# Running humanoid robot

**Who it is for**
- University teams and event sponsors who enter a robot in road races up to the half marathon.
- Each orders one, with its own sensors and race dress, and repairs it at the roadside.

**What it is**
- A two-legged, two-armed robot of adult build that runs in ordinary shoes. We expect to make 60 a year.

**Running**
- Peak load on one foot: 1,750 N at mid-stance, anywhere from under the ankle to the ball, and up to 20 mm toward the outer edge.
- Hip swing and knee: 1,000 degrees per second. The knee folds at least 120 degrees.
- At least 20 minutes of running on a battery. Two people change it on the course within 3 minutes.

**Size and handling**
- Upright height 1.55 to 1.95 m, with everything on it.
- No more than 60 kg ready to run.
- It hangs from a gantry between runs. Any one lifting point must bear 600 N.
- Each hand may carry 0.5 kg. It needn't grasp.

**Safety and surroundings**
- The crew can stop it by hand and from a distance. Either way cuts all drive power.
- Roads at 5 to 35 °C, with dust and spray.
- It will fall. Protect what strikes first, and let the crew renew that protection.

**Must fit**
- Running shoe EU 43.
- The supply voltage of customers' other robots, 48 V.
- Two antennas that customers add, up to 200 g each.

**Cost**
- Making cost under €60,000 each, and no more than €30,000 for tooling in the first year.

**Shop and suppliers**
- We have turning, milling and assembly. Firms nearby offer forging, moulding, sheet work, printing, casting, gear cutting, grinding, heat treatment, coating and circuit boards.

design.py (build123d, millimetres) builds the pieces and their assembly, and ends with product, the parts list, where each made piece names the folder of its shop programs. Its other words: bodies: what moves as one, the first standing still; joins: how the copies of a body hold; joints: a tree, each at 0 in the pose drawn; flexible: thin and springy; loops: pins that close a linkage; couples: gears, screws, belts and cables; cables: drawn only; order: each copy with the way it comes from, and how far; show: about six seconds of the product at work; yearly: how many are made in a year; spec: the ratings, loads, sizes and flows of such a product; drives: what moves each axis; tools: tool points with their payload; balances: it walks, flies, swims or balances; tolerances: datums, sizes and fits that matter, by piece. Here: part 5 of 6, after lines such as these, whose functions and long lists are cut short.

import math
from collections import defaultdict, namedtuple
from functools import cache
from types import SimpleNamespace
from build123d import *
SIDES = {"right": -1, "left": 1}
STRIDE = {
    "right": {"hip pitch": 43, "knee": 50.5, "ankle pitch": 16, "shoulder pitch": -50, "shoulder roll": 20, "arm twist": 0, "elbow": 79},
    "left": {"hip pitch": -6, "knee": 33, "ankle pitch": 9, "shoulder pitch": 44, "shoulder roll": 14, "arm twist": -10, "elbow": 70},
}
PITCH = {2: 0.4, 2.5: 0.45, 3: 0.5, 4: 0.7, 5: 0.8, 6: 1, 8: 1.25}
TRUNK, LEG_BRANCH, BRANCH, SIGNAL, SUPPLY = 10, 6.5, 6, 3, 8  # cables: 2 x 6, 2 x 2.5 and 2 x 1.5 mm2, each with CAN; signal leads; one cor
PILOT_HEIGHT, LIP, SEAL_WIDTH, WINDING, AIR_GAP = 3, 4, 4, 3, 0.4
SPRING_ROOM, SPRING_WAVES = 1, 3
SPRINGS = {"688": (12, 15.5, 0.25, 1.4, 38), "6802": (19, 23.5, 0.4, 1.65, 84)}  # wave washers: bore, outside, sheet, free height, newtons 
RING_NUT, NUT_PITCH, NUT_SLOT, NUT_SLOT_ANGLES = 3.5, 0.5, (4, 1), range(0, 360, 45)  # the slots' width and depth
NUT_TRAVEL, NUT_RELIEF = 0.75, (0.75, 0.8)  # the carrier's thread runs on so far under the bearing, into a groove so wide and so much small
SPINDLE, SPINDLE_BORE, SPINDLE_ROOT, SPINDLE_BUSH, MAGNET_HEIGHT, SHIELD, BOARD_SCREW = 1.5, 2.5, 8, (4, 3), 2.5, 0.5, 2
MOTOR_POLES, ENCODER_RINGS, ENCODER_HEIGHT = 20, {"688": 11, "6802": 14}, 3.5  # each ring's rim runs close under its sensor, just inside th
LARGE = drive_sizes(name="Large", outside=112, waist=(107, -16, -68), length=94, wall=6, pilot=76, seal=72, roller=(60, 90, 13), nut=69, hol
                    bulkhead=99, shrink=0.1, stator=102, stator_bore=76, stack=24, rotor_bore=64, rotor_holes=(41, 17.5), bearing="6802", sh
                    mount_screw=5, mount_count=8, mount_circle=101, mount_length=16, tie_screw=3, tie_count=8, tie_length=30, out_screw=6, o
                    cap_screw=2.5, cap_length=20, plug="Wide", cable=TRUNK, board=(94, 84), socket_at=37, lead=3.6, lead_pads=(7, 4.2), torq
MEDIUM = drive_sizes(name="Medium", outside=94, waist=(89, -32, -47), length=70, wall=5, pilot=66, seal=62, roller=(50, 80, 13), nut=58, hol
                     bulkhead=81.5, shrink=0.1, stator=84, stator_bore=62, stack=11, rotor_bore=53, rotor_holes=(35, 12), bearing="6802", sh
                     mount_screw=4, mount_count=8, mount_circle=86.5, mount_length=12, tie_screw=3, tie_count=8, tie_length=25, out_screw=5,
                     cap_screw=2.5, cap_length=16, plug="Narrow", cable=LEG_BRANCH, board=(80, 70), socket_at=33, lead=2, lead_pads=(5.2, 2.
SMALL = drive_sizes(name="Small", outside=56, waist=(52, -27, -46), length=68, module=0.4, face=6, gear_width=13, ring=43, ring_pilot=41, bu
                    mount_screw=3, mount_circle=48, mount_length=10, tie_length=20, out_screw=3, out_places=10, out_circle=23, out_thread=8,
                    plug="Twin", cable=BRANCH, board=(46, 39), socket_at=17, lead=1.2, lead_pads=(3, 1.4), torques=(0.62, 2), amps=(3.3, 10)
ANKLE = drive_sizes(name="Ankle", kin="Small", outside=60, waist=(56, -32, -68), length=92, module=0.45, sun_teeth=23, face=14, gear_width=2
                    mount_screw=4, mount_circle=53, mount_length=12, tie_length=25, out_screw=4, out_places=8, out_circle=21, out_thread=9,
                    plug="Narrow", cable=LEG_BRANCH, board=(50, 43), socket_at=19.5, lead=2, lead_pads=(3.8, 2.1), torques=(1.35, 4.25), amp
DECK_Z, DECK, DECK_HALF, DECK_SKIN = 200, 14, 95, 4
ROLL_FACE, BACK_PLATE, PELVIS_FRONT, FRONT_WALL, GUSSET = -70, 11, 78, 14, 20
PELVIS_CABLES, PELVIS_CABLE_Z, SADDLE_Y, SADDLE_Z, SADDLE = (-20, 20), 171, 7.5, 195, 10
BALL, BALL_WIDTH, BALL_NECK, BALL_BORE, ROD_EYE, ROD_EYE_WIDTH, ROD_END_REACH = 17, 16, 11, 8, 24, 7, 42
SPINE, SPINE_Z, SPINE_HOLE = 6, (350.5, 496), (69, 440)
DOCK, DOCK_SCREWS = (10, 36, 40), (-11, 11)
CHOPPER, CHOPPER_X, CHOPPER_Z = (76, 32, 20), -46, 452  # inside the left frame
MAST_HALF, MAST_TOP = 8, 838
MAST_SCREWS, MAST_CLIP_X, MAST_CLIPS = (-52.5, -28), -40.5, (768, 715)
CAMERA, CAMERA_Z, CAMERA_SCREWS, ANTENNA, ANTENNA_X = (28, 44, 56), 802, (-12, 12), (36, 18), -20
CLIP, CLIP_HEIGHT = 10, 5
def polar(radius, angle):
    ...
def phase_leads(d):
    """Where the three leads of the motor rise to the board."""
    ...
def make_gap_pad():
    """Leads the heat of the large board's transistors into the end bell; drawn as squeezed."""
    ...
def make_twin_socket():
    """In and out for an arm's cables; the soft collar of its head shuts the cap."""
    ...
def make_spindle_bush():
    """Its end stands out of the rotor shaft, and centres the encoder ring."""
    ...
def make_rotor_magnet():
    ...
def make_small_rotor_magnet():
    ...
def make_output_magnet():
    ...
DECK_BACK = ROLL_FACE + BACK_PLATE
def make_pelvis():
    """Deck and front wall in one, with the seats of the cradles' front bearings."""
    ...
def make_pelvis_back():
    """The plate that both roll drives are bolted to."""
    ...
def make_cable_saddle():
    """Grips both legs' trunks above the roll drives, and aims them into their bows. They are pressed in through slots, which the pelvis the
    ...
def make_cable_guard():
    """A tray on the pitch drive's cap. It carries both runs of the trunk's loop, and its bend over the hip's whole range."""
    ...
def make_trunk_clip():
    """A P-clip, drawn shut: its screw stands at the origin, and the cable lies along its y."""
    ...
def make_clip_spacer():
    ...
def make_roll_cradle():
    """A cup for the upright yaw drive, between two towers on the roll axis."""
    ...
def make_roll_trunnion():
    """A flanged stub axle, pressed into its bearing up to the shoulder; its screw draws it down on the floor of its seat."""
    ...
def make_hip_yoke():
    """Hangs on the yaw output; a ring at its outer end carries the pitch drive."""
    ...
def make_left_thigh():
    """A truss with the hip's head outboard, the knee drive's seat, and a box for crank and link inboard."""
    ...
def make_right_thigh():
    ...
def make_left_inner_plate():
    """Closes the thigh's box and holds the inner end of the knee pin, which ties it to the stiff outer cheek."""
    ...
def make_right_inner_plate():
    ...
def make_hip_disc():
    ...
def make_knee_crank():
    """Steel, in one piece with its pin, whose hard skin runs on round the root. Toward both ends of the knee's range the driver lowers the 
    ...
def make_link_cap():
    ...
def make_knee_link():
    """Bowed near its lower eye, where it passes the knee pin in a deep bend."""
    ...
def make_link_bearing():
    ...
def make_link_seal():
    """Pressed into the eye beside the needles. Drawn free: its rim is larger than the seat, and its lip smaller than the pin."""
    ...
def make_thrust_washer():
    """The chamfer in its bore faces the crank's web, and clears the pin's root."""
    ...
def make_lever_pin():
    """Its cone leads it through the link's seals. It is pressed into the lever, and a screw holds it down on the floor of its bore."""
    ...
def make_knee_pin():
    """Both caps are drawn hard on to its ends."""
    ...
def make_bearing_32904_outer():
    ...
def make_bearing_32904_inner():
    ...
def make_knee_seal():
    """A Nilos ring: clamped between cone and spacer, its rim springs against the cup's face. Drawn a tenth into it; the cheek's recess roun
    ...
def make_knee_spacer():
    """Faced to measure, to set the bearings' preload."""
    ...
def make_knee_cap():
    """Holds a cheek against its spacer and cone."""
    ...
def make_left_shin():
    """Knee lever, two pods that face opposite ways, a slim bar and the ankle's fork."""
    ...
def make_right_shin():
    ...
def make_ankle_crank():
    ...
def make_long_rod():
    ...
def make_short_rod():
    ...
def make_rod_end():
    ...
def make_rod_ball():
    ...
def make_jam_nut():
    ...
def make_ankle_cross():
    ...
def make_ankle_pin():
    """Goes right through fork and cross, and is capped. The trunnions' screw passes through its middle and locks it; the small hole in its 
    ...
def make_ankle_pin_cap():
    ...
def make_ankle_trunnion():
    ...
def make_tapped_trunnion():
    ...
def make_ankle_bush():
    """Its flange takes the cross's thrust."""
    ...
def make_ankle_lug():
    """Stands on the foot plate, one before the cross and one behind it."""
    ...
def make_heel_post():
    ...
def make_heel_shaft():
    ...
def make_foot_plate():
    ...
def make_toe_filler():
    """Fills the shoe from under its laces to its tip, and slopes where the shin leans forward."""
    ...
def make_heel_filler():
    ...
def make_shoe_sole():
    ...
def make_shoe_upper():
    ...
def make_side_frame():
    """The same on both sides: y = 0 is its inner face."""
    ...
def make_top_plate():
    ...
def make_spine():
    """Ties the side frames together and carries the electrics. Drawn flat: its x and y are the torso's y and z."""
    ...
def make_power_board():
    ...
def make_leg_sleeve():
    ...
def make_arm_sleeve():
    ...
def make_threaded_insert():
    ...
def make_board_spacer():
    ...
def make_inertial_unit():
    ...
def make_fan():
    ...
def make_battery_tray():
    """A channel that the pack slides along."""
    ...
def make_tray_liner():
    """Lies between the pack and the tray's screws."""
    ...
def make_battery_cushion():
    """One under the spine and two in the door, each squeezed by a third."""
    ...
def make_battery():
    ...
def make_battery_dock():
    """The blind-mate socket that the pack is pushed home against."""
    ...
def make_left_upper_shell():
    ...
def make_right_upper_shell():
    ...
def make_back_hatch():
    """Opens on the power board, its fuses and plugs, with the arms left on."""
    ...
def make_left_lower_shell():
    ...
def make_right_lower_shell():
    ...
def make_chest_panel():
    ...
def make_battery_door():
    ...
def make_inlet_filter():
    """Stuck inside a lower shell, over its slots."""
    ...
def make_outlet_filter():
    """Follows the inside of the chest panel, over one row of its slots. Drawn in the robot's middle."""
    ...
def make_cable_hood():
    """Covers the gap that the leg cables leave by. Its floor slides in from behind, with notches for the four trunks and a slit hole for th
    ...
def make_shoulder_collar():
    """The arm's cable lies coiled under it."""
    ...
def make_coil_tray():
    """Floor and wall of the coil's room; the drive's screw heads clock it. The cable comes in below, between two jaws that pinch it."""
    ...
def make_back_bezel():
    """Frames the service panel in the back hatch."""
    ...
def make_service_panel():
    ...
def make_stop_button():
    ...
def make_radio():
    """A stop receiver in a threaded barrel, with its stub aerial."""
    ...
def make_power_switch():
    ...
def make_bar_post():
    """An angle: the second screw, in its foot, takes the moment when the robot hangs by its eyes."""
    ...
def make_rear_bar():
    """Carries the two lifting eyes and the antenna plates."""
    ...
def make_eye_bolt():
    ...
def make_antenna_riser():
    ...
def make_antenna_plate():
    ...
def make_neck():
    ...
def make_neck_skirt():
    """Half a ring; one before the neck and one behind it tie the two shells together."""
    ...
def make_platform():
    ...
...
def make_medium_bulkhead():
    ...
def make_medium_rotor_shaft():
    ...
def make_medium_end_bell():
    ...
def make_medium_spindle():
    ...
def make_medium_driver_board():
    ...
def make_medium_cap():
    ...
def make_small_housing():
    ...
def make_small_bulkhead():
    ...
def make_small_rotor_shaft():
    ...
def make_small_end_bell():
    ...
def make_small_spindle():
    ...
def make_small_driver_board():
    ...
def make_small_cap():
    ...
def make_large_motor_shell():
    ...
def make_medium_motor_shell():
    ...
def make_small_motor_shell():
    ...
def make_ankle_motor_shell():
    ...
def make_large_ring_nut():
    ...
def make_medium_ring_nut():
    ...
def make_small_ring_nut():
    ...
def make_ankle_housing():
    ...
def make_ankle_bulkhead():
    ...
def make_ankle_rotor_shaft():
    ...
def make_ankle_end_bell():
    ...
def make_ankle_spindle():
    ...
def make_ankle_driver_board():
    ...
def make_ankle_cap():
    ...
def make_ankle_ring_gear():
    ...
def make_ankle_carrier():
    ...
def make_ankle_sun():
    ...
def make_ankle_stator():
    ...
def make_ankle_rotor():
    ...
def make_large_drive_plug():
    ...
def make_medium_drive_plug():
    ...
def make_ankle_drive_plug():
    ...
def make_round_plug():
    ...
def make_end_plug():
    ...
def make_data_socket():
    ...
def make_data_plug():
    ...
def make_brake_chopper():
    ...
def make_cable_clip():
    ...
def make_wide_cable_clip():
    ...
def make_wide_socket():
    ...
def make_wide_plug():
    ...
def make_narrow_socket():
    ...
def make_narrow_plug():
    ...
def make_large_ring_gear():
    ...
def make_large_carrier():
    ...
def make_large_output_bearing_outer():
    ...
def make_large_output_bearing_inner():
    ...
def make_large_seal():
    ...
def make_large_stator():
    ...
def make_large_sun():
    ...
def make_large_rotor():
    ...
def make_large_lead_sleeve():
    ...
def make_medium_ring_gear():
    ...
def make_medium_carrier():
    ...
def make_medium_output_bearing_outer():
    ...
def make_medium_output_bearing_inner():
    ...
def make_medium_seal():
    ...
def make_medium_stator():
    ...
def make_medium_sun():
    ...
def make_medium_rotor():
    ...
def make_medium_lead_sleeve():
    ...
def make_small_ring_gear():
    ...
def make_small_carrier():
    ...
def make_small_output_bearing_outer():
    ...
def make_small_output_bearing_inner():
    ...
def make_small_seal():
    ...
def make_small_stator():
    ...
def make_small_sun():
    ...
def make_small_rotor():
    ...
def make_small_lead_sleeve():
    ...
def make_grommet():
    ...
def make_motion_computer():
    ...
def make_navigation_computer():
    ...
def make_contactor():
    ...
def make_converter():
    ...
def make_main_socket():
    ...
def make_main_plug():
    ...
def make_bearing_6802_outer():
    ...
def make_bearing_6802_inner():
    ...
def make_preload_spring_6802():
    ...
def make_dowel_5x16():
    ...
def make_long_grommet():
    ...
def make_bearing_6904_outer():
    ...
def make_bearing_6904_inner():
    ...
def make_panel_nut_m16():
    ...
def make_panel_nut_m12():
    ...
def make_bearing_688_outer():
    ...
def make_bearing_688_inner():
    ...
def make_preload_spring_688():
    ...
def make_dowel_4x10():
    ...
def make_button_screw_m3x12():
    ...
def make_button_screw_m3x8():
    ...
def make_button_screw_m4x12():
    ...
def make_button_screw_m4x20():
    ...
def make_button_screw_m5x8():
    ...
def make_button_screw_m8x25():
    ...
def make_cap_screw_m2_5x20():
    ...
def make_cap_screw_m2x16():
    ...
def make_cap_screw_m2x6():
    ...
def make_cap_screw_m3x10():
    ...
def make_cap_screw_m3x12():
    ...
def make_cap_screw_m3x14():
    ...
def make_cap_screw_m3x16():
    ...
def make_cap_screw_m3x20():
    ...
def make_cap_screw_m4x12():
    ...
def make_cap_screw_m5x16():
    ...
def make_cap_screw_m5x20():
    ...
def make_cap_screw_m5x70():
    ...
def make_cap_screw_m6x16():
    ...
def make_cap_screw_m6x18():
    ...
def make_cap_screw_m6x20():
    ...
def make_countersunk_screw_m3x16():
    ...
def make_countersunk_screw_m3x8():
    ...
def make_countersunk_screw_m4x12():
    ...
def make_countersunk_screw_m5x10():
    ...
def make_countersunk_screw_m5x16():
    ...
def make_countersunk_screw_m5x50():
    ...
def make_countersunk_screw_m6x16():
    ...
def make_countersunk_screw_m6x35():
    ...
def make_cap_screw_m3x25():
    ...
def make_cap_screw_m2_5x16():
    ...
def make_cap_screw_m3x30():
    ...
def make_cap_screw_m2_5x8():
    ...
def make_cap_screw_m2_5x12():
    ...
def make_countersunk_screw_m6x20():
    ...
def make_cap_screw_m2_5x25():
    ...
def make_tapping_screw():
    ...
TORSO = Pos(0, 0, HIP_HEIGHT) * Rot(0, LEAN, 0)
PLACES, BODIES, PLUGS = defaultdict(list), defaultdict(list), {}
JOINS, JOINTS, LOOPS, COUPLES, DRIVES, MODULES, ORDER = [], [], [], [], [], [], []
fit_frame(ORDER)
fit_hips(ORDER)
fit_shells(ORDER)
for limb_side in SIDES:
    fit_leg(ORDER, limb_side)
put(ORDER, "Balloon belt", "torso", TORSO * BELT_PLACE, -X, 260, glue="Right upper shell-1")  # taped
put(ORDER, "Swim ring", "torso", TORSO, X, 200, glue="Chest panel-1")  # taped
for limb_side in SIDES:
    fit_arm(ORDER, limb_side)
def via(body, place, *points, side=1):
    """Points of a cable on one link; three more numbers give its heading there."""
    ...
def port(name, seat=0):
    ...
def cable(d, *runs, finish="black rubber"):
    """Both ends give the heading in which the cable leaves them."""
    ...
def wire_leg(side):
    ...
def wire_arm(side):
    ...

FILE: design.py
def wire_torso():
    torso = lambda *points: via("torso", TORSO, *points)
    run = lambda d, *points: cable(d, torso(*points))
    dock, top = ROLL_FACE + BACK_PLATE / 2, DECK_Z + DOCK[2]
    run(SUPPLY, (dock, -5, top, 0, 0, 1), (-68, -3, 323), (-77, -46, 403), (-75, -57, 451), (-41, -57, 478, -1, 0, 0))  # plus: dock to contactor
    cable(SUPPLY, torso((-41, -36, 460, -1, 0, 0), (-75, -26, 432), (-67, -10, 386)), port("supply", 1))  # and on to the board
    cable(SUPPLY, torso((dock, 5, top, 0, 0, 1), (-81, 5, 336)), port("supply", -1))  # minus
    cable(BRANCH, port("chopper"), torso((-72, 52, 402), (-81, 55, 413), (CHOPPER_X - CHOPPER[1] / 2, 68, 440, -1, 0, 0)))
    run(BRANCH, (dock, 14, top, 0, 0, 1), (-65, 36, 320), (-68, 42, 390), (-63, 37, 452), (-25, 34, 474, -1, 0, 0))  # auxiliary output to converter
    run(SIGNAL, (dock, -16, top, 0, 0, 1), (-86, -30, 320), (-86, -14, 440), (-68, -16, 496), (-84, -13, 513, 1, 0, 0))  # the pack's switch
    run(SIGNAL, (-25, 22, 486, -1, 0, 0), (-44, 24, 490), (-60, 21, 508), (-76, 15, 513, 1, 0, 0))  # converter to radio stop
    run(SIGNAL, (-76, 11, 513, 1, 0, 0), (-60, 6, 497), (-82, 2, 480, 1, 0, 0))  # radio stop to button
    run(SIGNAL, (-82, -3, 482, 1, 0, 0), (-62, -14, 483), (-41, -26, 484, -1, 0, 0))  # button to the contactor's coil
    y, z = SPINE_HOLE
    spine = lambda y, z: [(x, y, z, 1, 0, 0) for x in (-SPINE, SPINE)]
    run(SIGNAL, (-82, -3, 476, 1, 0, 0), (-50, -19, 445), (-26, -50, 449), *spine(-y, z + 2), (26, -73, 420), (34, -55, 398, 0, -1, 0))  # and to the motion computer's stop input
    run(SIGNAL, (-25, 50, 464, -1, 0, 0), (-60, 50, 421), (-23, 61, 445), *spine(y, z + 2), (22, 69, 446), (34, 55, 450, 0, 1, 0))  # 12 V to both computers
    run(SIGNAL, (-25, 55, 460, -1, 0, 0), (-36, 50, 436), (-19, 67, 434), *spine(y, z - 2), (24, 73, 416), (28, 55, 390, 0, 1, 0))
    cable(SIGNAL, port("host"), torso((-38, -22, 439), (-26, -66, 429), *spine(-y, z - 2), (22, -70, 400), (24, -55, 388, 0, -1, 0)))
    run(SIGNAL, (40, -55, 380, 0, -1, 0), (44, -72, 396), (44, -72, 426), (40, -55, 442, 0, -1, 0))  # Ethernet
    way_out = [(x, PELVIS_CABLES[0], PELVIS_CABLE_Z + 3.25, -1, 0, 0) for x in (DECK_BACK, ROLL_FACE)]
    run(SIGNAL, (-18, -10, 178, -1, 0, 0), *way_out, (-86, -19, 192), (-78, -19, 228), (-69, -60, 290), (-40, -73, 318), (12, -72, 336), (30, -70, 354), (32, -55, 364, 0, -1, 0))  # inertial unit
    for k, start in enumerate(([(4, 0, CAMERA_Z - CAMERA[2] / 2, 0, 0, -1), (-8, 0, 740)],
                               [(ANTENNA_X - 32, 0, MAST_TOP + 9, -1, 0, 0), (-66, 8, 835), (-58, 12, 815), *[(MAST_CLIP_X, MAST_HALF + CLIP_HEIGHT, z, 0, 0, -1) for z in MAST_CLIPS], (-12, 11, 684)])):
        run(SIGNAL, *start, (-4, 5 * k - 2.5, 664, 0, 0, -1), (-4, 5 * k - 2.5, 604, 0, 0, -1), (24, 5 * k - 2.5, 560), (40, 5 * k - 2.5, 497, 0, 0, 1))  # camera and antenna


wire_torso()
for limb_side in SIDES:
    wire_leg(limb_side)
    wire_arm(limb_side)
for size, case, face in MODULES:
    for lead in phase_leads(size):
        cable(size.lead, via(case, face, (*lead, size.z_stack_end - WINDING, 0, 0, -1), (*lead, size.z_board, 0, 0, 1)))

# Running: one leg's cycle from touch-down through stance and push-off to the swing; the other leg is half a cycle on.
GAIT = {"hip pitch": (44, 28, -6, 26), "knee": (52, 58, 36, 115), "ankle pitch": (16, 30, 10, 0), "ankle roll": (0, 5, 0, -8), "hip roll": (0, -5, 0, 8), "hip yaw": (8, 0, -8, 0),
        "shoulder pitch": (-50, -5, 44, -5), "shoulder roll": (28, 22, 16, 22), "arm twist": (12, 0, -10, 0), "elbow": (79, 92, 72, 92)}
SHOW = [{"move": {f"{side} {name}": cycle[(beat + 1 + s) % 4] - STRIDE[side].get(name, 0) for side, s in SIDES.items() for name, cycle in GAIT.items()}, "seconds": 0.5}
        for beat in range(1, 13)]


def copies(name, piece):
    return [place * piece for place in PLACES[name]]


if __name__ == "__main__":
    assembly = Compound(children=[
        *copies("Large housing", make_large_housing()),  # Large housing
        *copies("Large motor shell", make_large_motor_shell()),  # Large motor shell
        *copies("Large bulkhead", make_large_bulkhead()),  # Large bulkhead
        *copies("Large rotor shaft", make_large_rotor_shaft()),  # Large rotor shaft
        *copies("Large end bell", make_large_end_bell()),  # Large end bell
        *copies("Large spindle", make_large_spindle()),  # Large spindle
        *copies("Large driver board", make_large_driver_board()),  # Large driver board
        *copies("Large cap", make_large_cap()),  # Large cap
        *copies("Large ring nut", make_large_ring_nut()),  # Large ring nut
        *copies("Medium housing", make_medium_housing()),  # Medium housing
        *copies("Medium motor shell", make_medium_motor_shell()),  # Medium motor shell
        *copies("Medium bulkhead", make_medium_bulkhead()),  # Medium bulkhead
        *copies("Medium rotor shaft", make_medium_rotor_shaft()),  # Medium rotor shaft
        *copies("Medium end bell", make_medium_end_bell()),  # Medium end bell
        *copies("Medium spindle", make_medium_spindle()),  # Medium spindle
        *copies("Medium driver board", make_medium_driver_board()),  # Medium driver board
        *copies("Medium cap", make_medium_cap()),  # Medium cap
        *copies("Medium ring nut", make_medium_ring_nut()),  # Medium ring nut
        *copies("Small housing", make_small_housing()),  # Small housing
        *copies("Small motor shell", make_small_motor_shell()),  # Small motor shell
        *copies("Small bulkhead", make_small_bulkhead()),  # Small bulkhead
        *copies("Small rotor shaft", make_small_rotor_shaft()),  # Small rotor shaft
        *copies("Small end bell", make_small_end_bell()),  # Small end bell
        *copies("Small spindle", make_small_spindle()),  # Small spindle
        *copies("Small driver board", make_small_driver_board()),  # Small driver board
        *copies("Small cap", make_small_cap()),  # Small cap
        *copies("Small ring nut", make_small_ring_nut()),  # Small ring nut
        *copies("Ankle housing", make_ankle_housing()),  # Ankle housing
        *copies("Ankle motor shell", make_ankle_motor_shell()),  # Ankle motor shell
        *copies("Ankle bulkhead", make_ankle_bulkhead()),  # Ankle bulkhead
        *copies("Ankle rotor shaft", make_ankle_rotor_shaft()),  # Ankle rotor shaft
        *copies("Ankle end bell", make_ankle_end_bell()),  # Ankle end bell
        *copies("Ankle spindle", make_ankle_spindle()),  # Ankle spindle
        *copies("Ankle driver board", make_ankle_driver_board()),  # Ankle driver board
        *copies("Ankle cap", make_ankle_cap()),  # Ankle cap
        *copies("Cable saddle", make_cable_saddle()),  # Cable saddle
        *copies("Cable guard", make_cable_guard()),  # Cable guard
        *copies("Heel filler", make_heel_filler()),  # Heel filler
        *copies("Neck skirt", make_neck_skirt()),  # Neck skirt
        *copies("Small pad", make_small_pad()),  # Small pad
        *copies("Pelvis", make_pelvis()),  # Pelvis
        *copies("Battery tray", make_battery_tray()),  # Battery tray
        *copies("Tray liner", make_tray_liner()),  # Tray liner
        *copies("Spine", make_spine()),  # Spine
        *copies("Battery cushion", make_battery_cushion()),  # Battery cushion
        *copies("Inlet filter", make_inlet_filter()),  # Inlet filter
        *copies("Outlet filter", make_outlet_filter()),  # Outlet filter
        *copies("Cable hood", make_cable_hood()),  # Cable hood
        *copies("Power board", make_power_board()),  # Power board
        *copies("Side frame", make_side_frame()),  # Side frame
        *copies("Mast", make_mast()),  # Mast
        *copies("Platform", make_platform()),  # Platform
        *copies("Neck", make_neck()),  # Neck
        *copies("Race card", make_race_card()),  # Race card
        *copies("Top plate", make_top_plate()),  # Top plate
        *copies("Pelvis back", make_pelvis_back()),  # Pelvis back
        *copies("Ring pad", make_ring_pad()),  # Ring pad
        *copies("Roll cradle", make_roll_cradle()),  # Roll cradle
        *copies("Roll trunnion", make_roll_trunnion()),  # Roll trunnion
        *copies("Hip yoke", make_hip_yoke()),  # Hip yoke
        *copies("Back hatch", make_back_hatch()),  # Back hatch
        *copies("Back bezel", make_back_bezel()),  # Back bezel
        *copies("Service panel", make_service_panel()),  # Service panel
        *copies("Right lower shell", make_right_lower_shell()),  # Right lower shell
        *copies("Right upper shell", make_right_upper_shell()),  # Right upper shell
        *copies("Shoulder collar", make_shoulder_collar()),  # Shoulder collar
        *copies("Left lower shell", make_left_lower_shell()),  # Left lower shell
        *copies("Left upper shell", make_left_upper_shell()),  # Left upper shell
        *copies("Chest panel", make_chest_panel()),  # Chest panel
        *copies("Battery door", make_battery_door()),  # Battery door
        *copies("Thick pad", make_thick_pad()),  # Thick pad
        *copies("Bar post", make_bar_post()),  # Bar post
        *copies("Rear bar", make_rear_bar()),  # Rear bar
        *copies("Antenna riser", make_antenna_riser()),  # Antenna riser
        *copies("Antenna plate", make_antenna_plate()),  # Antenna plate
        *copies("Right thigh", make_right_thigh()),  # Right thigh
        *copies("Knee crank", make_knee_crank()),  # Knee crank
        *copies("Knee link", make_knee_link()),  # Knee link
        *copies("Link cap", make_link_cap()),  # Link cap
        *copies("Knee spacer", make_knee_spacer()),  # Knee spacer
        *copies("Right shin", make_right_shin()),  # Right shin
        *copies("Foot plate", make_foot_plate()),  # Foot plate
        *copies("Ankle lug", make_ankle_lug()),  # Ankle lug
        *copies("Ankle cross", make_ankle_cross()),  # Ankle cross
        *copies("Ankle trunnion", make_ankle_trunnion()),  # Ankle trunnion
        *copies("Heel post", make_heel_post()),  # Heel post
        *copies("Toe filler", make_toe_filler()),  # Toe filler
        *copies("Short pad", make_short_pad()),  # Short pad
        *copies("Ankle crank", make_ankle_crank()),  # Ankle crank
        *copies("Short rod", make_short_rod()),  # Short rod
        *copies("Long rod", make_long_rod()),  # Long rod
        *copies("Heel shaft", make_heel_shaft()),  # Heel shaft
        *copies("Knee pin", make_knee_pin()),  # Knee pin
        *copies("Right inner plate", make_right_inner_plate()),  # Right inner plate
        *copies("Knee cap", make_knee_cap()),  # Knee cap
        *copies("Long pad", make_long_pad()),  # Long pad
        *copies("Hip disc", make_hip_disc()),  # Hip disc
        *copies("Left thigh", make_left_thigh()),  # Left thigh
        *copies("Left shin", make_left_shin()),  # Left shin
        *copies("Left inner plate", make_left_inner_plate()),  # Left inner plate
        *copies("Shoulder knuckle", make_shoulder_knuckle()),  # Shoulder knuckle
        *copies("Shoulder barrel", make_shoulder_barrel()),  # Shoulder barrel
        *copies("Arm cap", make_arm_cap()),  # Arm cap
        *copies("Joint cap", make_joint_cap()),  # Joint cap
        *copies("Curved pad", make_curved_pad()),  # Curved pad
        *copies("Upper arm tube", make_upper_arm_tube()),  # Upper arm tube
        *copies("Elbow knuckle", make_elbow_knuckle()),  # Elbow knuckle
        *copies("Elbow barrel", make_elbow_barrel()),  # Elbow barrel
        *copies("Forearm tube", make_forearm_tube()),  # Forearm tube
        *copies("Right hand", make_right_hand()),  # Right hand
        *copies("Left hand", make_left_hand()),  # Left hand
        *copies("Lever pin", make_lever_pin()),  # Lever pin
        *copies("Ankle pin", make_ankle_pin()),  # Ankle pin
        *copies("Ankle pin cap", make_ankle_pin_cap()),  # Ankle pin cap
        *copies("Tapped trunnion", make_tapped_trunnion()),  # Tapped trunnion
        *copies("Barrel plug", make_barrel_plug()),  # Barrel plug
        *copies("Coil tray", make_coil_tray()),  # Coil tray
        *copies("Large ring gear", make_large_ring_gear()),  # Large ring gear
        *copies("Large carrier", make_large_carrier()),  # Large carrier
        *copies("Large sun", make_large_sun()),  # Large sun
        *copies("Large stator", make_large_stator()),  # Large stator
        *copies("Large rotor", make_large_rotor()),  # Large rotor
        *copies("Large output bearing outer", make_large_output_bearing_outer()),  # Large output bearing outer
        *copies("Large output bearing inner", make_large_output_bearing_inner()),  # Large output bearing inner
        *copies("Large seal", make_large_seal()),  # Large seal
        *copies("Large lead sleeve", make_large_lead_sleeve()),  # Large lead sleeve
        *copies("Medium ring gear", make_medium_ring_gear()),  # Medium ring gear
        *copies("Medium carrier", make_medium_carrier()),  # Medium carrier
        *copies("Medium sun", make_medium_sun()),  # Medium sun
        *copies("Medium stator", make_medium_stator()),  # Medium stator
        *copies("Medium rotor", make_medium_rotor()),  # Medium rotor
        *copies("Medium output bearing outer", make_medium_output_bearing_outer()),  # Medium output bearing outer
        *copies("Medium output bearing inner", make_medium_output_bearing_inner()),  # Medium output bearing inner
        *copies("Medium seal", make_medium_seal()),  # Medium seal
        *copies("Medium lead sleeve", make_medium_lead_sleeve()),  # Medium lead sleeve
        *copies("Small ring gear", make_small_ring_gear()),  # Small ring gear
        *copies("Small carrier", make_small_carrier()),  # Small carrier
        *copies("Small sun", make_small_sun()),  # Small sun
        *copies("Small stator", make_small_stator()),  # Small stator
        *copies("Small rotor", make_small_rotor()),  # Small rotor
        *copies("Small output bearing outer", make_small_output_bearing_outer()),  # Small output bearing outer
        *copies("Small output bearing inner", make_small_output_bearing_inner()),  # Small output bearing inner
        *copies("Small seal", make_small_seal()),  # Small seal
        *copies("Small lead sleeve", make_small_lead_sleeve()),  # Small lead sleeve
        *copies("Ankle ring gear", make_ankle_ring_gear()),  # Ankle ring gear
        *copies("Ankle carrier", make_ankle_carrier()),  # Ankle carrier
        *copies("Ankle sun", make_ankle_sun()),  # Ankle sun
        *copies("Ankle stator", make_ankle_stator()),  # Ankle stator
        *copies("Ankle rotor", make_ankle_rotor()),  # Ankle rotor
        *copies("Main socket", make_main_socket()),  # Main socket
        *copies("Main plug", make_main_plug()),  # Main plug
        *copies("Wide socket", make_wide_socket()),  # Wide socket
        *copies("Wide plug", make_wide_plug()),  # Wide plug
        *copies("Narrow socket", make_narrow_socket()),  # Narrow socket
        *copies("Narrow plug", make_narrow_plug()),  # Narrow plug
        *copies("Data socket", make_data_socket()),  # Data socket
        *copies("Data plug", make_data_plug()),  # Data plug
        *copies("Large drive plug", make_large_drive_plug()),  # Large drive plug
        *copies("Medium drive plug", make_medium_drive_plug()),  # Medium drive plug
        *copies("Ankle drive plug", make_ankle_drive_plug()),  # Ankle drive plug
        *copies("Twin socket", make_twin_socket()),  # Twin socket
        *copies("Round plug", make_round_plug()),  # Round plug
        *copies("End plug", make_end_plug()),  # End plug
        *copies("Spindle bush", make_spindle_bush()),  # Spindle bush
        *copies("Gap pad", make_gap_pad()),  # Gap pad
        *copies("Brake chopper", make_brake_chopper()),  # Brake chopper
        *copies("Wide cable clip", make_wide_cable_clip()),  # Wide cable clip
        *copies("Trunk clip", make_trunk_clip()),  # Trunk clip
        *copies("Clip spacer", make_clip_spacer()),  # Clip spacer
        *copies("Link bearing", make_link_bearing()),  # Link bearing
        *copies("Link seal", make_link_seal()),  # Link seal
        *copies("Thrust washer", make_thrust_washer()),  # Thrust washer
        *copies("Ankle bush", make_ankle_bush()),  # Ankle bush
        *copies("Small rotor magnet", make_small_rotor_magnet()),  # Small rotor magnet
        *copies("Inertial unit", make_inertial_unit()),  # Inertial unit
        *copies("Grommet", make_grommet()),  # Grommet
        *copies("Motion computer", make_motion_computer()),  # Motion computer
        *copies("Navigation computer", make_navigation_computer()),  # Navigation computer
        *copies("Contactor", make_contactor()),  # Contactor
        *copies("Converter", make_converter()),  # Converter
        *copies("Board spacer", make_board_spacer()),  # Board spacer
        *copies("Fan", make_fan()),  # Fan
        *copies("Bearing 6802 outer", make_bearing_6802_outer()),  # Bearing 6802 outer
        *copies("Bearing 6802 inner", make_bearing_6802_inner()),  # Bearing 6802 inner
        *copies("Preload spring 6802", make_preload_spring_6802()),  # Preload spring 6802
        *copies("Rotor magnet", make_rotor_magnet()),  # Rotor magnet
        *copies("Output magnet", make_output_magnet()),  # Output magnet
        *copies("Camera", make_camera()),  # Camera
        *copies("Satellite antenna", make_satellite_antenna()),  # Satellite antenna
        *copies("Cable clip", make_cable_clip()),  # Cable clip
        *copies("Dowel 5x16", make_dowel_5x16()),  # Dowel 5x16
        *copies("Long grommet", make_long_grommet()),  # Long grommet
        *copies("Battery dock", make_battery_dock()),  # Battery dock
        *copies("Bearing 6904 outer", make_bearing_6904_outer()),  # Bearing 6904 outer
        *copies("Bearing 6904 inner", make_bearing_6904_inner()),  # Bearing 6904 inner
        *copies("Stop button", make_stop_button()),  # Stop button
        *copies("Panel nut M16", make_panel_nut_m16()),  # Panel nut M16
        *copies("Radio", make_radio()),  # Radio
        *copies("Panel nut M12", make_panel_nut_m12()),  # Panel nut M12
        *copies("Power switch", make_power_switch()),  # Power switch
        *copies("Threaded insert", make_threaded_insert()),  # Threaded insert
        *copies("Battery", make_battery()),  # Battery
        *copies("Eye bolt", make_eye_bolt()),  # Eye bolt
        *copies("Leg sleeve", make_leg_sleeve()),  # Leg sleeve
        *copies("Bearing 32904 outer", make_bearing_32904_outer()),  # Bearing 32904 outer
        *copies("Bearing 32904 inner", make_bearing_32904_inner()),  # Bearing 32904 inner
        *copies("Knee seal", make_knee_seal()),  # Knee seal
        *copies("Bearing 688 outer", make_bearing_688_outer()),  # Bearing 688 outer
        *copies("Bearing 688 inner", make_bearing_688_inner()),  # Bearing 688 inner
        *copies("Preload spring 688", make_preload_spring_688()),  # Preload spring 688
        *copies("Jam nut", make_jam_nut()),  # Jam nut
        *copies("Rod end", make_rod_end()),  # Rod end
        *copies("Rod ball", make_rod_ball()),  # Rod ball
        *copies("Dowel 4x10", make_dowel_4x10()),  # Dowel 4x10
        *copies("Shoe sole", make_shoe_sole()),  # Shoe sole
        *copies("Shoe upper", make_shoe_upper()),  # Shoe upper
        *copies("Balloon belt", make_balloon_belt()),  # Balloon belt
        *copies("Swim ring", make_swim_ring()),  # Swim ring
        *copies("Arm sleeve", make_arm_sleeve()),  # Arm sleeve
        *copies("Button screw M3x12", make_button_screw_m3x12()),  # Button screw M3x12
        *copies("Button screw M3x8", make_button_screw_m3x8()),  # Button screw M3x8
        *copies("Button screw M4x12", make_button_screw_m4x12()),  # Button screw M4x12
        *copies("Button screw M4x20", make_button_screw_m4x20()),  # Button screw M4x20
        *copies("Button screw M5x8", make_button_screw_m5x8()),  # Button screw M5x8
        *copies("Button screw M8x25", make_button_screw_m8x25()),  # Button screw M8x25
        *copies("Cap screw M2.5x20", make_cap_screw_m2_5x20()),  # Cap screw M2.5x20
        *copies("Cap screw M2x16", make_cap_screw_m2x16()),  # Cap screw M2x16
        *copies("Cap screw M2x6", make_cap_screw_m2x6()),  # Cap screw M2x6
        *copies("Cap screw M3x10", make_cap_screw_m3x10()),  # Cap screw M3x10
        *copies("Cap screw M3x12", make_cap_screw_m3x12()),  # Cap screw M3x12
        *copies("Cap screw M3x14", make_cap_screw_m3x14()),  # Cap screw M3x14
        *copies("Cap screw M3x16", make_cap_screw_m3x16()),  # Cap screw M3x16
        *copies("Cap screw M3x20", make_cap_screw_m3x20()),  # Cap screw M3x20
        *copies("Cap screw M4x12", make_cap_screw_m4x12()),  # Cap screw M4x12
        *copies("Cap screw M5x16", make_cap_screw_m5x16()),  # Cap screw M5x16
        *copies("Cap screw M5x20", make_cap_screw_m5x20()),  # Cap screw M5x20
        *copies("Cap screw M5x70", make_cap_screw_m5x70()),  # Cap screw M5x70
        *copies("Cap screw M6x16", make_cap_screw_m6x16()),  # Cap screw M6x16
        *copies("Cap screw M6x18", make_cap_screw_m6x18()),  # Cap screw M6x18
        *copies("Cap screw M6x20", make_cap_screw_m6x20()),  # Cap screw M6x20
        *copies("Countersunk screw M3x16", make_countersunk_screw_m3x16()),  # Countersunk screw M3x16
        *copies("Countersunk screw M3x8", make_countersunk_screw_m3x8()),  # Countersunk screw M3x8
        *copies("Countersunk screw M4x12", make_countersunk_screw_m4x12()),  # Countersunk screw M4x12
        *copies("Countersunk screw M5x10", make_countersunk_screw_m5x10()),  # Countersunk screw M5x10
        *copies("Countersunk screw M5x16", make_countersunk_screw_m5x16()),  # Countersunk screw M5x16
        *copies("Countersunk screw M5x50", make_countersunk_screw_m5x50()),  # Countersunk screw M5x50
        *copies("Countersunk screw M6x16", make_countersunk_screw_m6x16()),  # Countersunk screw M6x16
        *copies("Countersunk screw M6x35", make_countersunk_screw_m6x35()),  # Countersunk screw M6x35
        *copies("Cap screw M3x25", make_cap_screw_m3x25()),  # Cap screw M3x25
        *copies("Cap screw M2.5x16", make_cap_screw_m2_5x16()),  # Cap screw M2.5x16
        *copies("Cap screw M3x30", make_cap_screw_m3x30()),  # Cap screw M3x30
        *copies("Cap screw M2.5x8", make_cap_screw_m2_5x8()),  # Cap screw M2.5x8
        *copies("Cap screw M2.5x12", make_cap_screw_m2_5x12()),  # Cap screw M2.5x12
        *copies("Countersunk screw M6x20", make_countersunk_screw_m6x20()),  # Countersunk screw M6x20
        *copies("Cap screw M2.5x25", make_cap_screw_m2_5x25()),  # Cap screw M2.5x25
        *copies("Tapping screw", make_tapping_screw()),  # Tapping screw
    ])


def thread(male, d, z0, z1, pitch=None, x=0, y=0):
    return {"male": male, "d": d, "pitch": pitch or PITCH[d], "from": [x, y, z0], "to": [x, y, z1]}


def output_threads(d):
    return [thread(False, d.out_screw, d.nose, d.nose - d.out_thread, None, *polar(d.out_circle / 2, a)) for a in d.out_angles] + [thread(True, d.roller[0], -LIP - NUT_TRAVEL, RING_NUT - LIP, NUT_PITCH)]


def gear_set(d):
    return f"planetary reducer gear set, two stages of four planets, case-hardened, hollow output, {d.ratio:.2f}:1, module {d.module:g}, {d.peak:.0f} N m peak"


def wave_washer(code):
    bore, outside, sheet, free, newtons = SPRINGS[code]
    return f"wave spring washer {outside}x{bore}x{sheet}, {SPRING_WAVES} waves, {free} high when free, {newtons} N at {SPRING_ROOM}"


def encoder_magnet(d):
    return f"encoder ring magnet on a steel back {ENCODER_RINGS[d.bearing]}x{SPINDLE_BUSH[0]}x{ENCODER_HEIGHT}, NdFeB N35SH, {MOTOR_POLES // 2} poles on its face"


def torque_motor(d):
    return f"frameless torque motor {d.stator} x {d.stack}, {MOTOR_POLES} poles, 48 V, {d.torques[0]:g} N m at {d.amps[0]:g} A rated, {d.torques[1]:g} N m at {d.amps[1]:g} A peak"


STRONG_ALLOY, ALLOY, SHEET_ALLOY, CAST_ALLOY, STEEL, NYLON = "aluminium 7075-T6", "aluminium 6061-T6", "aluminium 5052-H32", "aluminium A356", "alloy steel 42CrMo4", "PA12"
WHITE, BLACK, BLACKENED = "#eeeff0 paint", "#1b1c20 anodised", "blackened steel"

product = {
    "name": "Running bipedal humanoid robot",
    "yearly": 60,
    # Each of these pairs is first screwed together bare, has its dowel holes reamed through from the plate's side, and stays a pair.
    "tolerances": {"together": [["Pelvis", "Pelvis back"], ["Right thigh", "Right inner plate"], ["Left thigh", "Left inner plate"]]},
    "pieces": {
        "Large housing": {"folder": "large_housing", "material": STRONG_ALLOY, "finish": BLACK},
        "Large motor shell": {"folder": "large_motor_shell", "material": STRONG_ALLOY, "finish": BLACK},
        "Large bulkhead": {"folder": "large_bulkhead", "material": STRONG_ALLOY, "finish": "aluminium"},
        "Large rotor shaft": {"folder": "large_rotor_shaft", "material": STRONG_ALLOY, "finish": "aluminium"},
        "Large end bell": {"folder": "large_end_bell", "material": ALLOY, "finish": BLACK},
        "Large spindle": {"folder": "large_spindle", "material": "stainless steel 304", "finish": "stainless steel"},
        "Large driver board": {"folder": "large_driver_board", "material": "FR4", "finish": "green plastic"},
        "Large cap": {"folder": "large_cap", "material": ALLOY, "finish": BLACK},
        "Large ring nut": {"folder": "large_ring_nut", "material": STEEL, "finish": BLACKENED, "threads": [thread(False, LARGE.roller[0], 0, RING_NUT, NUT_PITCH)]},
        "Medium housing": {"folder": "medium_housing", "material": STRONG_ALLOY, "finish": BLACK},
        "Medium motor shell": {"folder": "medium_motor_shell", "material": STRONG_ALLOY, "finish": BLACK},
        "Medium bulkhead": {"folder": "medium_bulkhead", "material": STRONG_ALLOY, "finish": "aluminium"},
        "Medium rotor shaft": {"folder": "medium_rotor_shaft", "material": STRONG_ALLOY, "finish": "aluminium"},
        "Medium end bell": {"folder": "medium_end_bell", "material": ALLOY, "finish": BLACK},

        "Medium spindle": {"folder": "medium_spindle", "material": "stainless steel 304", "finish": "stainless steel"},
        "Medium driver board": {"folder": "medium_driver_board", "material": "FR4", "finish": "green plastic"},
        "Medium cap": {"folder": "medium_cap", "material": ALLOY, "finish": BLACK},
        "Medium ring nut": {"folder": "medium_ring_nut", "material": STEEL, "finish": BLACKENED, "threads": [thread(False, MEDIUM.roller[0], 0, RING_NUT, NUT_PITCH)]},
        "Small housing": {"folder": "small_housing", "material": STRONG_ALLOY, "finish": BLACK},
        "Small motor shell": {"folder": "small_motor_shell", "material": STRONG_ALLOY, "finish": BLACK},
        "Small bulkhead": {"folder": "small_bulkhead", "material": STRONG_ALLOY, "finish": "aluminium"},
        "Small rotor shaft": {"folder": "small_rotor_shaft", "material": STRONG_ALLOY, "finish": "aluminium"},
        "Small end bell": {"folder": "small_end_bell", "material": ALLOY, "finish": BLACK},
        "Small spindle": {"folder": "small_spindle", "material": "stainless steel 304", "finish": "stainless steel"},
        "Small driver board": {"folder": "small_driver_board", "material": "FR4", "finish": "green plastic"},
        "Small cap": {"folder": "small_cap", "material": ALLOY, "finish": BLACK},
        "Small ring nut": {"folder": "small_ring_nut", "material": STEEL, "finish": BLACKENED, "threads": [thread(False, SMALL.roller[0], 0, RING_NUT, NUT_PITCH)]},
        "Ankle housing": {"folder": "ankle_housing", "material": STRONG_ALLOY, "finish": BLACK},
        "Ankle motor shell": {"folder": "ankle_motor_shell", "material": STRONG_ALLOY, "finish": BLACK},
        "Ankle bulkhead": {"folder": "ankle_bulkhead", "material": STRONG_ALLOY, "finish": "aluminium"},
        "Ankle rotor shaft": {"folder": "ankle_rotor_shaft", "material": STRONG_ALLOY, "finish": "aluminium"},
        "Ankle end bell": {"folder": "ankle_end_bell", "material": ALLOY, "finish": BLACK},
        "Ankle spindle": {"folder": "ankle_spindle", "material": "stainless steel 304", "finish": "stainless steel"},
        "Ankle driver board": {"folder": "ankle_driver_board", "material": "FR4", "finish": "green plastic"},
        "Ankle cap": {"folder": "ankle_cap", "material": ALLOY, "finish": BLACK},
        "Cable saddle": {"folder": "cable_saddle", "material": NYLON, "finish": "#26282c plastic"},
        "Cable guard": {"folder": "cable_guard", "material": NYLON, "finish": "#26282c plastic"},
        "Heel filler": {"folder": "heel_filler", "material": NYLON, "finish": "#26282c plastic"},
        "Neck skirt": {"folder": "neck_skirt", "material": ALLOY, "finish": BLACK},
        "Small pad": {"folder": "small_pad", "material": "foam", "finish": "#ece8d8 plastic"},
        "Pelvis": {"folder": "pelvis", "material": STRONG_ALLOY, "finish": BLACK},
        "Battery tray": {"folder": "battery_tray", "material": SHEET_ALLOY, "finish": "aluminium"},
        "Tray liner": {"folder": "tray_liner", "material": "PET", "finish": "black plastic"},
        "Spine": {"folder": "spine", "material": ALLOY, "finish": "aluminium"},
        "Battery cushion": {"folder": "battery_cushion", "material": "foam", "finish": "black plastic"},
        "Inlet filter": {"folder": "inlet_filter", "material": "foam", "finish": "black plastic"},
        "Outlet filter": {"folder": "outlet_filter", "material": "foam", "finish": "black plastic"},
        "Cable hood": {"folder": "cable_hood", "material": "TPE", "finish": "black rubber"},
        "Power board": {"folder": "power_board", "material": "FR4", "finish": "green plastic"},
        "Side frame": {"folder": "side_frame", "material": ALLOY, "finish": "aluminium"},
        "Mast": {"folder": "mast", "material": ALLOY, "finish": BLACK},
        "Platform": {"folder": "platform", "material": ALLOY, "finish": BLACK},
        "Neck": {"folder": "neck", "material": ALLOY, "finish": BLACK},
        "Race card": {"folder": "race_card", "material": "PET", "finish": "#c486cc plastic"},
        "Top plate": {"folder": "top_plate", "material": ALLOY, "finish": "aluminium"},
        "Pelvis back": {"folder": "pelvis_back", "material": STRONG_ALLOY, "finish": BLACK},
        "Ring pad": {"folder": "ring_pad", "material": "foam", "finish": "#ece8d8 plastic"},
        "Roll cradle": {"folder": "roll_cradle", "material": STRONG_ALLOY, "finish": BLACK},
        "Roll trunnion": {"folder": "roll_trunnion", "material": STEEL, "finish": BLACKENED},
        "Hip yoke": {"folder": "hip_yoke", "material": STRONG_ALLOY, "finish": BLACK},
        "Back hatch": {"folder": "back_hatch", "material": NYLON, "finish": WHITE},
        "Back bezel": {"folder": "back_bezel", "material": NYLON, "finish": "#26282c plastic"},
        "Service panel": {"folder": "service_panel", "material": SHEET_ALLOY, "finish": "aluminium"},
        "Right lower shell": {"folder": "right_lower_shell", "material": NYLON, "finish": WHITE},
        "Right upper shell": {"folder": "right_upper_shell", "material": NYLON, "finish": WHITE},
        "Shoulder collar": {"folder": "shoulder_collar", "material": NYLON, "finish": "#26282c plastic"},
        "Left lower shell": {"folder": "left_lower_shell", "material": NYLON, "finish": WHITE},
        "Left upper shell": {"folder": "left_upper_shell", "material": NYLON, "finish": WHITE},
        "Chest panel": {"folder": "chest_panel", "material": NYLON, "finish": WHITE},
        "Battery door": {"folder": "battery_door", "material": NYLON, "finish": WHITE},
        "Thick pad": {"folder": "thick_pad", "material": "foam", "finish": "#ece8d8 plastic"},
        "Bar post": {"folder": "bar_post", "material": ALLOY, "finish": BLACK},
        "Rear bar": {"folder": "rear_bar", "material": ALLOY, "finish": BLACK},
        "Antenna riser": {"folder": "antenna_riser", "material": ALLOY, "finish": BLACK},
        "Antenna plate": {"folder": "antenna_plate", "material": ALLOY, "finish": BLACK},
        "Right thigh": {"folder": "right_thigh", "material": STRONG_ALLOY, "finish": WHITE},
        "Knee crank": {"folder": "knee_crank", "material": STEEL, "finish": BLACKENED},
        "Knee link": {"folder": "knee_link", "material": STRONG_ALLOY, "finish": "aluminium"},
        "Link cap": {"folder": "link_cap", "material": STRONG_ALLOY, "finish": BLACK},
        "Knee spacer": {"folder": "knee_spacer", "material": STEEL, "finish": BLACKENED},
        "Right shin": {"folder": "right_shin", "material": STRONG_ALLOY, "finish": WHITE},
        "Foot plate": {"folder": "foot_plate", "material": STRONG_ALLOY, "finish": BLACK},
        "Ankle lug": {"folder": "ankle_lug", "material": STRONG_ALLOY, "finish": BLACK},
        "Ankle cross": {"folder": "ankle_cross", "material": STRONG_ALLOY, "finish": BLACK},
        "Ankle trunnion": {"folder": "ankle_trunnion", "material": STEEL, "finish": BLACKENED},
        "Heel post": {"folder": "heel_post", "material": STRONG_ALLOY, "finish": BLACK},
        "Toe filler": {"folder": "toe_filler", "material": NYLON, "finish": "#26282c plastic"},
        "Short pad": {"folder": "short_pad", "material": "foam", "finish": "#ece8d8 plastic"},
        "Ankle crank": {"folder": "ankle_crank", "material": STRONG_ALLOY, "finish": BLACK},
        "Short rod": {"folder": "short_rod", "material": STRONG_ALLOY, "finish": BLACK},
        "Long rod": {"folder": "long_rod", "material": STRONG_ALLOY, "finish": BLACK},
        "Heel shaft": {"folder": "heel_shaft", "material": STEEL, "finish": BLACKENED},
        "Knee pin": {"folder": "knee_pin", "material": STEEL, "finish": BLACKENED},
        "Right inner plate": {"folder": "right_inner_plate", "material": STRONG_ALLOY, "finish": WHITE},
        "Knee cap": {"folder": "knee_cap", "material": STRONG_ALLOY, "finish": BLACK},
        "Long pad": {"folder": "long_pad", "material": "foam", "finish": "#ece8d8 plastic"},
        "Hip disc": {"folder": "hip_disc", "material": SHEET_ALLOY, "finish": WHITE},
        "Left thigh": {"folder": "left_thigh", "material": STRONG_ALLOY, "finish": WHITE},
        "Left shin": {"folder": "left_shin", "material": STRONG_ALLOY, "finish": WHITE},
        "Left inner plate": {"folder": "left_inner_plate", "material": STRONG_ALLOY, "finish": WHITE},
        "Shoulder knuckle": {"folder": "shoulder_knuckle", "material": CAST_ALLOY, "finish": WHITE},
        "Shoulder barrel": {"folder": "shoulder_barrel", "material": CAST_ALLOY, "finish": WHITE},
        "Arm cap": {"folder": "arm_cap", "material": ALLOY, "finish": "aluminium"},
        "Joint cap": {"folder": "joint_cap", "material": NYLON, "finish": WHITE},
        "Curved pad": {"folder": "curved_pad", "material": "foam", "finish": "#ece8d8 plastic"},
        "Upper arm tube": {"folder": "upper_arm_tube", "material": ALLOY, "finish": WHITE},
        "Elbow knuckle": {"folder": "elbow_knuckle", "material": CAST_ALLOY, "finish": WHITE},
        "Elbow barrel": {"folder": "elbow_barrel", "material": CAST_ALLOY, "finish": WHITE},
        "Forearm tube": {"folder": "forearm_tube", "material": ALLOY, "finish": WHITE},
        "Right hand": {"folder": "right_hand", "material": NYLON, "finish": "#26282c plastic"},
        "Left hand": {"folder": "left_hand", "material": NYLON, "finish": "#26282c plastic"},
        "Lever pin": {"folder": "lever_pin", "material": "hardened shaft steel", "finish": "steel"},
        "Ankle pin": {"folder": "ankle_pin", "material": STEEL, "finish": BLACKENED},
        "Ankle pin cap": {"folder": "ankle_pin_cap", "material": STRONG_ALLOY, "finish": BLACK},
        "Tapped trunnion": {"folder": "tapped_trunnion", "material": STEEL, "finish": BLACKENED},
        "Barrel plug": {"folder": "barrel_plug", "material": NYLON, "finish": WHITE},
        "Coil tray": {"folder": "coil_tray", "material": NYLON, "finish": "#26282c plastic"},
        "Large ring gear": {"bought": gear_set(LARGE), "finish": "steel", "material": "steel", "grams": 185},
        "Large carrier": {"bought": gear_set(LARGE), "finish": "steel", "material": "steel", "grams": 685, "threads": output_threads(LARGE)},
        "Large sun": {"bought": gear_set(LARGE), "finish": "steel", "material": "steel", "grams": 25},
        "Large stator": {"bought": torque_motor(LARGE), "finish": "copper", "material": "steel", "grams": 610},
        "Large rotor": {"bought": torque_motor(LARGE), "finish": "steel", "material": "steel", "grams": 205},
        "Large output bearing outer": {"bought": "crossed roller bearing CRBH6013 UU 60x90x13, one-piece rings", "finish": "steel", "material": "steel", "grams": 190},
        "Large output bearing inner": {"bought": "crossed roller bearing CRBH6013 UU 60x90x13, one-piece rings", "finish": "steel", "material": "steel", "grams": 135},
        "Large seal": {"bought": "rotary lip seal 58x72x4", "finish": "black rubber", "material": "rubber NBR"},
        "Large lead sleeve": {"bought": "silicone grommet sleeve for a 3.6 lead", "finish": "white plastic", "material": "silicone"},
        "Medium ring gear": {"bought": gear_set(MEDIUM), "finish": "steel", "material": "steel", "grams": 100},
        "Medium carrier": {"bought": gear_set(MEDIUM), "finish": "steel", "material": "steel", "grams": 338, "threads": output_threads(MEDIUM)},
        "Medium sun": {"bought": gear_set(MEDIUM), "finish": "steel", "material": "steel", "grams": 14},
        "Medium stator": {"bought": torque_motor(MEDIUM), "finish": "copper", "material": "steel", "grams": 220},
        "Medium rotor": {"bought": torque_motor(MEDIUM), "finish": "steel", "material": "steel", "grams": 62},
        "Medium output bearing outer": {"bought": "crossed roller bearing CRBH5013 UU 50x80x13, one-piece rings", "finish": "steel", "material": "steel", "grams": 170},
        "Medium output bearing inner": {"bought": "crossed roller bearing CRBH5013 UU 50x80x13, one-piece rings", "finish": "steel", "material": "steel", "grams": 115},
        "Medium seal": {"bought": "rotary lip seal 48x62x4", "finish": "black rubber", "material": "rubber NBR"},
        "Medium lead sleeve": {"bought": "silicone grommet sleeve for a 2 lead", "finish": "white plastic", "material": "silicone"},
        "Small ring gear": {"bought": gear_set(SMALL), "finish": "steel", "material": "steel", "grams": 33},
        "Small carrier": {"bought": gear_set(SMALL), "finish": "steel", "material": "steel", "grams": 102, "threads": output_threads(SMALL)},
        "Small sun": {"bought": gear_set(SMALL), "finish": "steel", "material": "steel", "grams": 4},
        "Small stator": {"bought": torque_motor(SMALL), "finish": "copper", "material": "steel", "grams": 105},
        "Small rotor": {"bought": torque_motor(SMALL), "finish": "steel", "material": "steel", "grams": 28},
        "Small output bearing outer": {"bought": "matched pair of crossed roller bearings CRBT305A, together 30x41x10", "finish": "steel", "material": "steel", "grams": 26},
        "Small output bearing inner": {"bought": "matched pair of crossed roller bearings CRBT305A, together 30x41x10", "finish": "steel", "material": "steel", "grams": 18},
        "Small seal": {"bought": "rotary lip seal 28x37x4", "finish": "black rubber", "material": "rubber NBR"},
        "Small lead sleeve": {"bought": "silicone grommet sleeve for a 1.2 lead", "finish": "white plastic", "material": "silicone"},
        "Ankle ring gear": {"bought": gear_set(ANKLE), "finish": "steel", "material": "steel", "grams": 66},
        "Ankle carrier": {"bought": gear_set(ANKLE), "finish": "steel", "material": "steel", "grams": 186, "threads": output_threads(ANKLE)},
        "Ankle sun": {"bought": gear_set(ANKLE), "finish": "steel", "material": "steel", "grams": 6},
        "Ankle stator": {"bought": torque_motor(ANKLE), "finish": "copper", "material": "steel", "grams": 175},
        "Ankle rotor": {"bought": torque_motor(ANKLE), "finish": "steel", "material": "steel", "grams": 66},
        "Main socket": {"bought": "keyed board socket, 2 power pins, 48 V 120 A, 300 A peak", "finish": "yellow plastic", "material": "PA6", "grams": 5},
        "Main plug": {"bought": "keyed latching cable plug with strain relief, 2 power pins, 48 V 120 A, 300 A peak", "finish": "black plastic", "material": "PA6", "grams": 8},
        "Wide socket": {"bought": "keyed board socket, 2 power pins for 48 V 60 A, 200 A peak, a pin for 30 A, 60 A peak, and 2 signal pins", "finish": "yellow plastic", "material": "PA6", "grams": 5},
        "Wide plug": {"bought": "keyed latching cable plug with strain relief, 2 power pins for 48 V 60 A, 200 A peak, a pin for 30 A, 60 A peak, and 2 signal pins", "finish": "black plastic", "material": "PA6", "grams": 8},
        "Narrow socket": {"bought": "keyed board socket, 2 power pins for 48 V 30 A, 60 A peak, and 2 signal pins", "finish": "yellow plastic", "material": "PA6", "grams": 1},
        "Narrow plug": {"bought": "keyed latching cable plug with strain relief, 2 power pins for 48 V 30 A, 60 A peak, and 2 signal pins", "finish": "black plastic", "material": "PA6", "grams": 2},
        "Data socket": {"bought": "keyed board socket, 4 pins, 5 V USB", "finish": "white plastic", "material": "PA6", "grams": 1},
        "Data plug": {"bought": "keyed latching cable plug with strain relief, 4 pins, 5 V USB", "finish": "black plastic", "material": "PA6", "grams": 1},
        "Large drive plug": {"bought": "keyed latching angled cable plug with moulded sealing boot, 2 power pins for 48 V 60 A, 200 A peak, a pin for 30 A, 60 A peak, and 2 signal pins", "finish": "black rubber", "material": "TPE", "grams": 14},
        "Medium drive plug": {"bought": "keyed latching angled cable plug with moulded sealing boot, 2 power pins for 48 V 30 A, 60 A peak, and 2 signal pins", "finish": "black rubber", "material": "TPE", "grams": 5},
        "Ankle drive plug": {"bought": "keyed latching angled cable plug with moulded sealing boot, 2 power pins for 48 V 30 A, 60 A peak, and 2 signal pins", "finish": "black rubber", "material": "TPE", "grams": 5},
        "Twin socket": {"bought": "board socket with sealing collar for two round plugs, each 2 power pins for 48 V 15 A, 30 A peak, and 2 signal pins", "finish": "black rubber", "material": "TPE", "grams": 2},
        "Round plug": {"bought": "keyed latching round cable plug 9 mm, sealed, 2 power pins for 48 V 15 A, 30 A peak, and 2 signal pins", "finish": "white plastic", "material": "PA6", "grams": 2},
        "End plug": {"bought": "keyed latching round blind plug 9 mm, sealed, with a 120 ohm bus end", "finish": "white plastic", "material": "PA6", "grams": 1},
        "Spindle bush": {"bought": "sintered bronze plain bush 1.5x4x3", "finish": "bronze", "material": "phosphor bronze"},
        "Gap pad": {"bought": "thermal gap pad 64x14x3, tacky on one side", "finish": "grey plastic", "material": "silicone", "grams": 6},
        "Brake chopper": {"bought": "brake chopper with its resistor, opens at 56 V, 1.5 kW for 1 s", "finish": "dark grey paint", "material": "aluminium", "grams": 110},
        "Wide cable clip": {"bought": "self-adhesive cable clip 10x10 for a 6.5 cable", "finish": "black plastic", "material": "PA6"},
        "Trunk clip": {"bought": "steel P-clip with rounded edges for a 10 cable, 8 wide", "finish": BLACKENED, "material": "steel"},
        "Clip spacer": {"bought": "aluminium spacer 2.7x6x4.5", "finish": BLACK, "material": "aluminium"},
        "Link bearing": {"bought": "full-complement drawn cup needle bearing HN1612 16x22x12", "finish": "steel", "material": "steel", "grams": 14},
        "Link seal": {"bought": "lip seal for needle bearings G 16x22x3", "finish": "black rubber", "material": "rubber NBR"},
        "Thrust washer": {"bought": "plain bearing thrust washer 18x32x1 with chamfered bore", "finish": "grey plastic", "material": "PA6-GF30"},
        "Ankle bush": {"bought": "steel-backed PTFE flanged plain bush 12x14x9", "finish": "bronze", "material": "steel"},
        "Small rotor magnet": {"bought": encoder_magnet(SMALL), "finish": "steel", "material": "steel"},
        "Inertial unit": {"bought": "inertial measuring unit 5 V 0.5 W", "finish": "orange paint", "material": "aluminium", "grams": 35},
        "Grommet": {"bought": "slit rubber cable grommet for a 12 hole, 6 long", "finish": "black rubber", "material": "rubber"},
        "Motion computer": {"bought": "real-time motion computer 12 V 20 W", "finish": "dark grey paint", "material": "aluminium", "grams": 380},
        "Navigation computer": {"bought": "navigation computer 12 V 30 W", "finish": "dark grey paint", "material": "aluminium", "grams": 520},
        "Contactor": {"bought": "DC contactor 100 V 150 A, 300 A peak, with precharge, coil 12 V with suppressor", "finish": "dark grey paint", "material": "aluminium", "grams": 190},
        "Converter": {"bought": "DC converter 48 V to 12 V 120 W", "finish": "dark grey paint", "material": "aluminium", "grams": 140},
        "Board spacer": {"bought": "nylon spacer 3.2x6x8", "finish": "white plastic", "material": "PA6"},
        "Fan": {"bought": "fan 50x50x10 12 V 1.2 W", "finish": "black plastic", "material": "PBT-GF30", "grams": 18},
        "Bearing 6802 outer": {"bought": "BEARING 6802"},
        "Bearing 6802 inner": {"bought": "BEARING 6802"},
        "Preload spring 6802": {"bought": wave_washer("6802"), "finish": BLACKENED, "material": "spring steel", "flexible": True},
        "Rotor magnet": {"bought": encoder_magnet(LARGE), "finish": "steel", "material": "steel"},
        "Output magnet": {"bought": "diametral ring magnet 4x1.5x2", "finish": "steel", "material": "steel"},
        "Camera": {"bought": "depth camera 5 V 2.5 W", "finish": "black plastic", "material": "ABS", "grams": 80},
        "Satellite antenna": {"bought": "satellite antenna 5 V with M6 stud", "finish": "#1c2740 plastic", "material": "ABS", "grams": 30, "threads": [thread(True, 6, 0, -8)]},
        "Cable clip": {"bought": "self-adhesive cable clip 10x10", "finish": "black plastic", "material": "PA6"},
        "Dowel 5x16": {"bought": "ISO2338 5x16"},
        "Long grommet": {"bought": "slit rubber cable grommet for a 22 hole, 11 long", "finish": "black rubber", "material": "rubber"},
        "Battery dock": {"bought": "blind-mate battery connector 60 V 150 A, 300 A peak, with four auxiliary pins", "finish": "black plastic", "material": "PA6", "grams": 30},
        "Bearing 6904 outer": {"bought": "ball bearing 6904-2RS 20x37x9", "finish": "steel", "material": "steel", "grams": 24},
        "Bearing 6904 inner": {"bought": "ball bearing 6904-2RS 20x37x9", "finish": "steel", "material": "steel", "grams": 12},
        "Stop button": {"bought": "emergency stop button 16 mm, 1 NC, 24 V 3 A", "finish": "red plastic", "material": "PA6", "grams": 20, "threads": [thread(True, 16, 0, -12, 1)]},
        "Panel nut M16": {"bought": "panel nut M16x1", "finish": "steel", "material": "steel", "threads": [thread(False, 16, 0, 3, 1)]},
        "Radio": {"bought": "radio stop receiver 12 V with relay contact that opens when the signal is lost, M12 barrel, with its hand-held transmitter", "finish": "brass", "material": "brass", "grams": 25, "threads": [thread(True, 12, 0, -12, 1)]},
        "Panel nut M12": {"bought": "panel nut M12x1", "finish": "steel", "material": "steel", "threads": [thread(False, 12, 0, 3, 1)]},
        "Power switch": {"bought": "latching push switch M12, 24 V 2 A", "finish": "steel", "material": "steel", "grams": 10, "threads": [thread(True, 12, 0, -12, 1)]},
        "Threaded insert": {"bought": "INSERT M3x5"},
        "Battery": {"bought": "lithium battery pack 13S3P of tabless power cells, 48 V 15 Ah, 120 A, 300 A peak for 1 s, with protection, thermistor, main fuse, 5 A fused auxiliary output and remote switch input", "finish": "#30343c plastic", "material": "ABS", "grams": 4000},
        "Eye bolt": {"bought": "lifting eye bolt M6", "finish": BLACKENED, "material": "steel", "threads": [thread(True, 6, 0, -12)]},
        "Leg sleeve": {"bought": "slit rubber cable grommet sleeve 10x13x36", "finish": "black rubber", "material": "rubber"},
        "Bearing 32904 outer": {"bought": "tapered roller bearing 32904 20x37x12", "finish": "steel", "material": "steel", "grams": 19},
        "Bearing 32904 inner": {"bought": "tapered roller bearing 32904 20x37x12", "finish": "steel", "material": "steel", "grams": 38},
        "Knee seal": {"bought": "Nilos sealing ring AV for a tapered roller bearing 32904", "finish": "zinc steel", "material": "spring steel", "flexible": True},
        "Bearing 688 outer": {"bought": "BEARING 688"},
        "Bearing 688 inner": {"bought": "BEARING 688"},
        "Preload spring 688": {"bought": wave_washer("688"), "finish": BLACKENED, "material": "spring steel", "flexible": True},
        "Jam nut": {"bought": "ISO4035 M8"},
        "Rod end": {"bought": "ball rod end M8 male, 8 bore, wide swivel", "finish": "steel", "material": "steel", "grams": 26, "threads": [thread(True, 8, -14, -ROD_END_REACH)]},
        "Rod ball": {"bought": "ball rod end M8 male, 8 bore, wide swivel", "finish": "chrome", "material": "steel", "grams": 12},
        "Dowel 4x10": {"bought": "ISO2338 4x10"},
        "Shoe sole": {"bought": "running shoe EU 43", "finish": "#5b646d rubber", "material": "foam", "grams": 190},
        "Shoe upper": {"bought": "running shoe EU 43", "finish": "#23262e rubber", "material": "fabric", "grams": 90},
        "Balloon belt": {"bought": "modelling balloon, inflated", "finish": "#35d0e0 plastic", "material": "rubber", "grams": 40, "flexible": True},
        "Swim ring": {"bought": "inflatable swim ring", "finish": "#22bdf0 plastic", "material": "rubber", "grams": 90, "flexible": True},
        "Arm sleeve": {"bought": "slit rubber cable grommet sleeve 6x10x8", "finish": "black rubber", "material": "rubber"},
        "Button screw M3x12": {"bought": "ISO7380 M3x12", "finish": BLACKENED},
        "Button screw M3x8": {"bought": "ISO7380 M3x8", "finish": BLACKENED},
        "Button screw M4x12": {"bought": "ISO7380 M4x12", "finish": BLACKENED},
        "Button screw M4x20": {"bought": "ISO7380 M4x20", "finish": BLACKENED},
        "Button screw M5x8": {"bought": "ISO7380 M5x8", "finish": BLACKENED},
        "Button screw M8x25": {"bought": "ISO7380 M8x25", "finish": BLACKENED},
        "Cap screw M2.5x20": {"bought": "ISO4762 M2.5x20", "finish": BLACKENED},
        "Cap screw M2x16": {"bought": "ISO4762 M2x16", "finish": BLACKENED},
        "Cap screw M2x6": {"bought": "ISO4762 M2x6", "finish": BLACKENED},
        "Cap screw M3x10": {"bought": "ISO4762 M3x10", "finish": BLACKENED},
        "Cap screw M3x12": {"bought": "ISO4762 M3x12", "finish": BLACKENED},
        "Cap screw M3x14": {"bought": "ISO4762 M3x14", "finish": BLACKENED},
        "Cap screw M3x16": {"bought": "ISO4762 M3x16", "finish": BLACKENED},
        "Cap screw M3x20": {"bought": "ISO4762 M3x20", "finish": BLACKENED},
        "Cap screw M4x12": {"bought": "ISO4762 M4x12", "finish": BLACKENED},
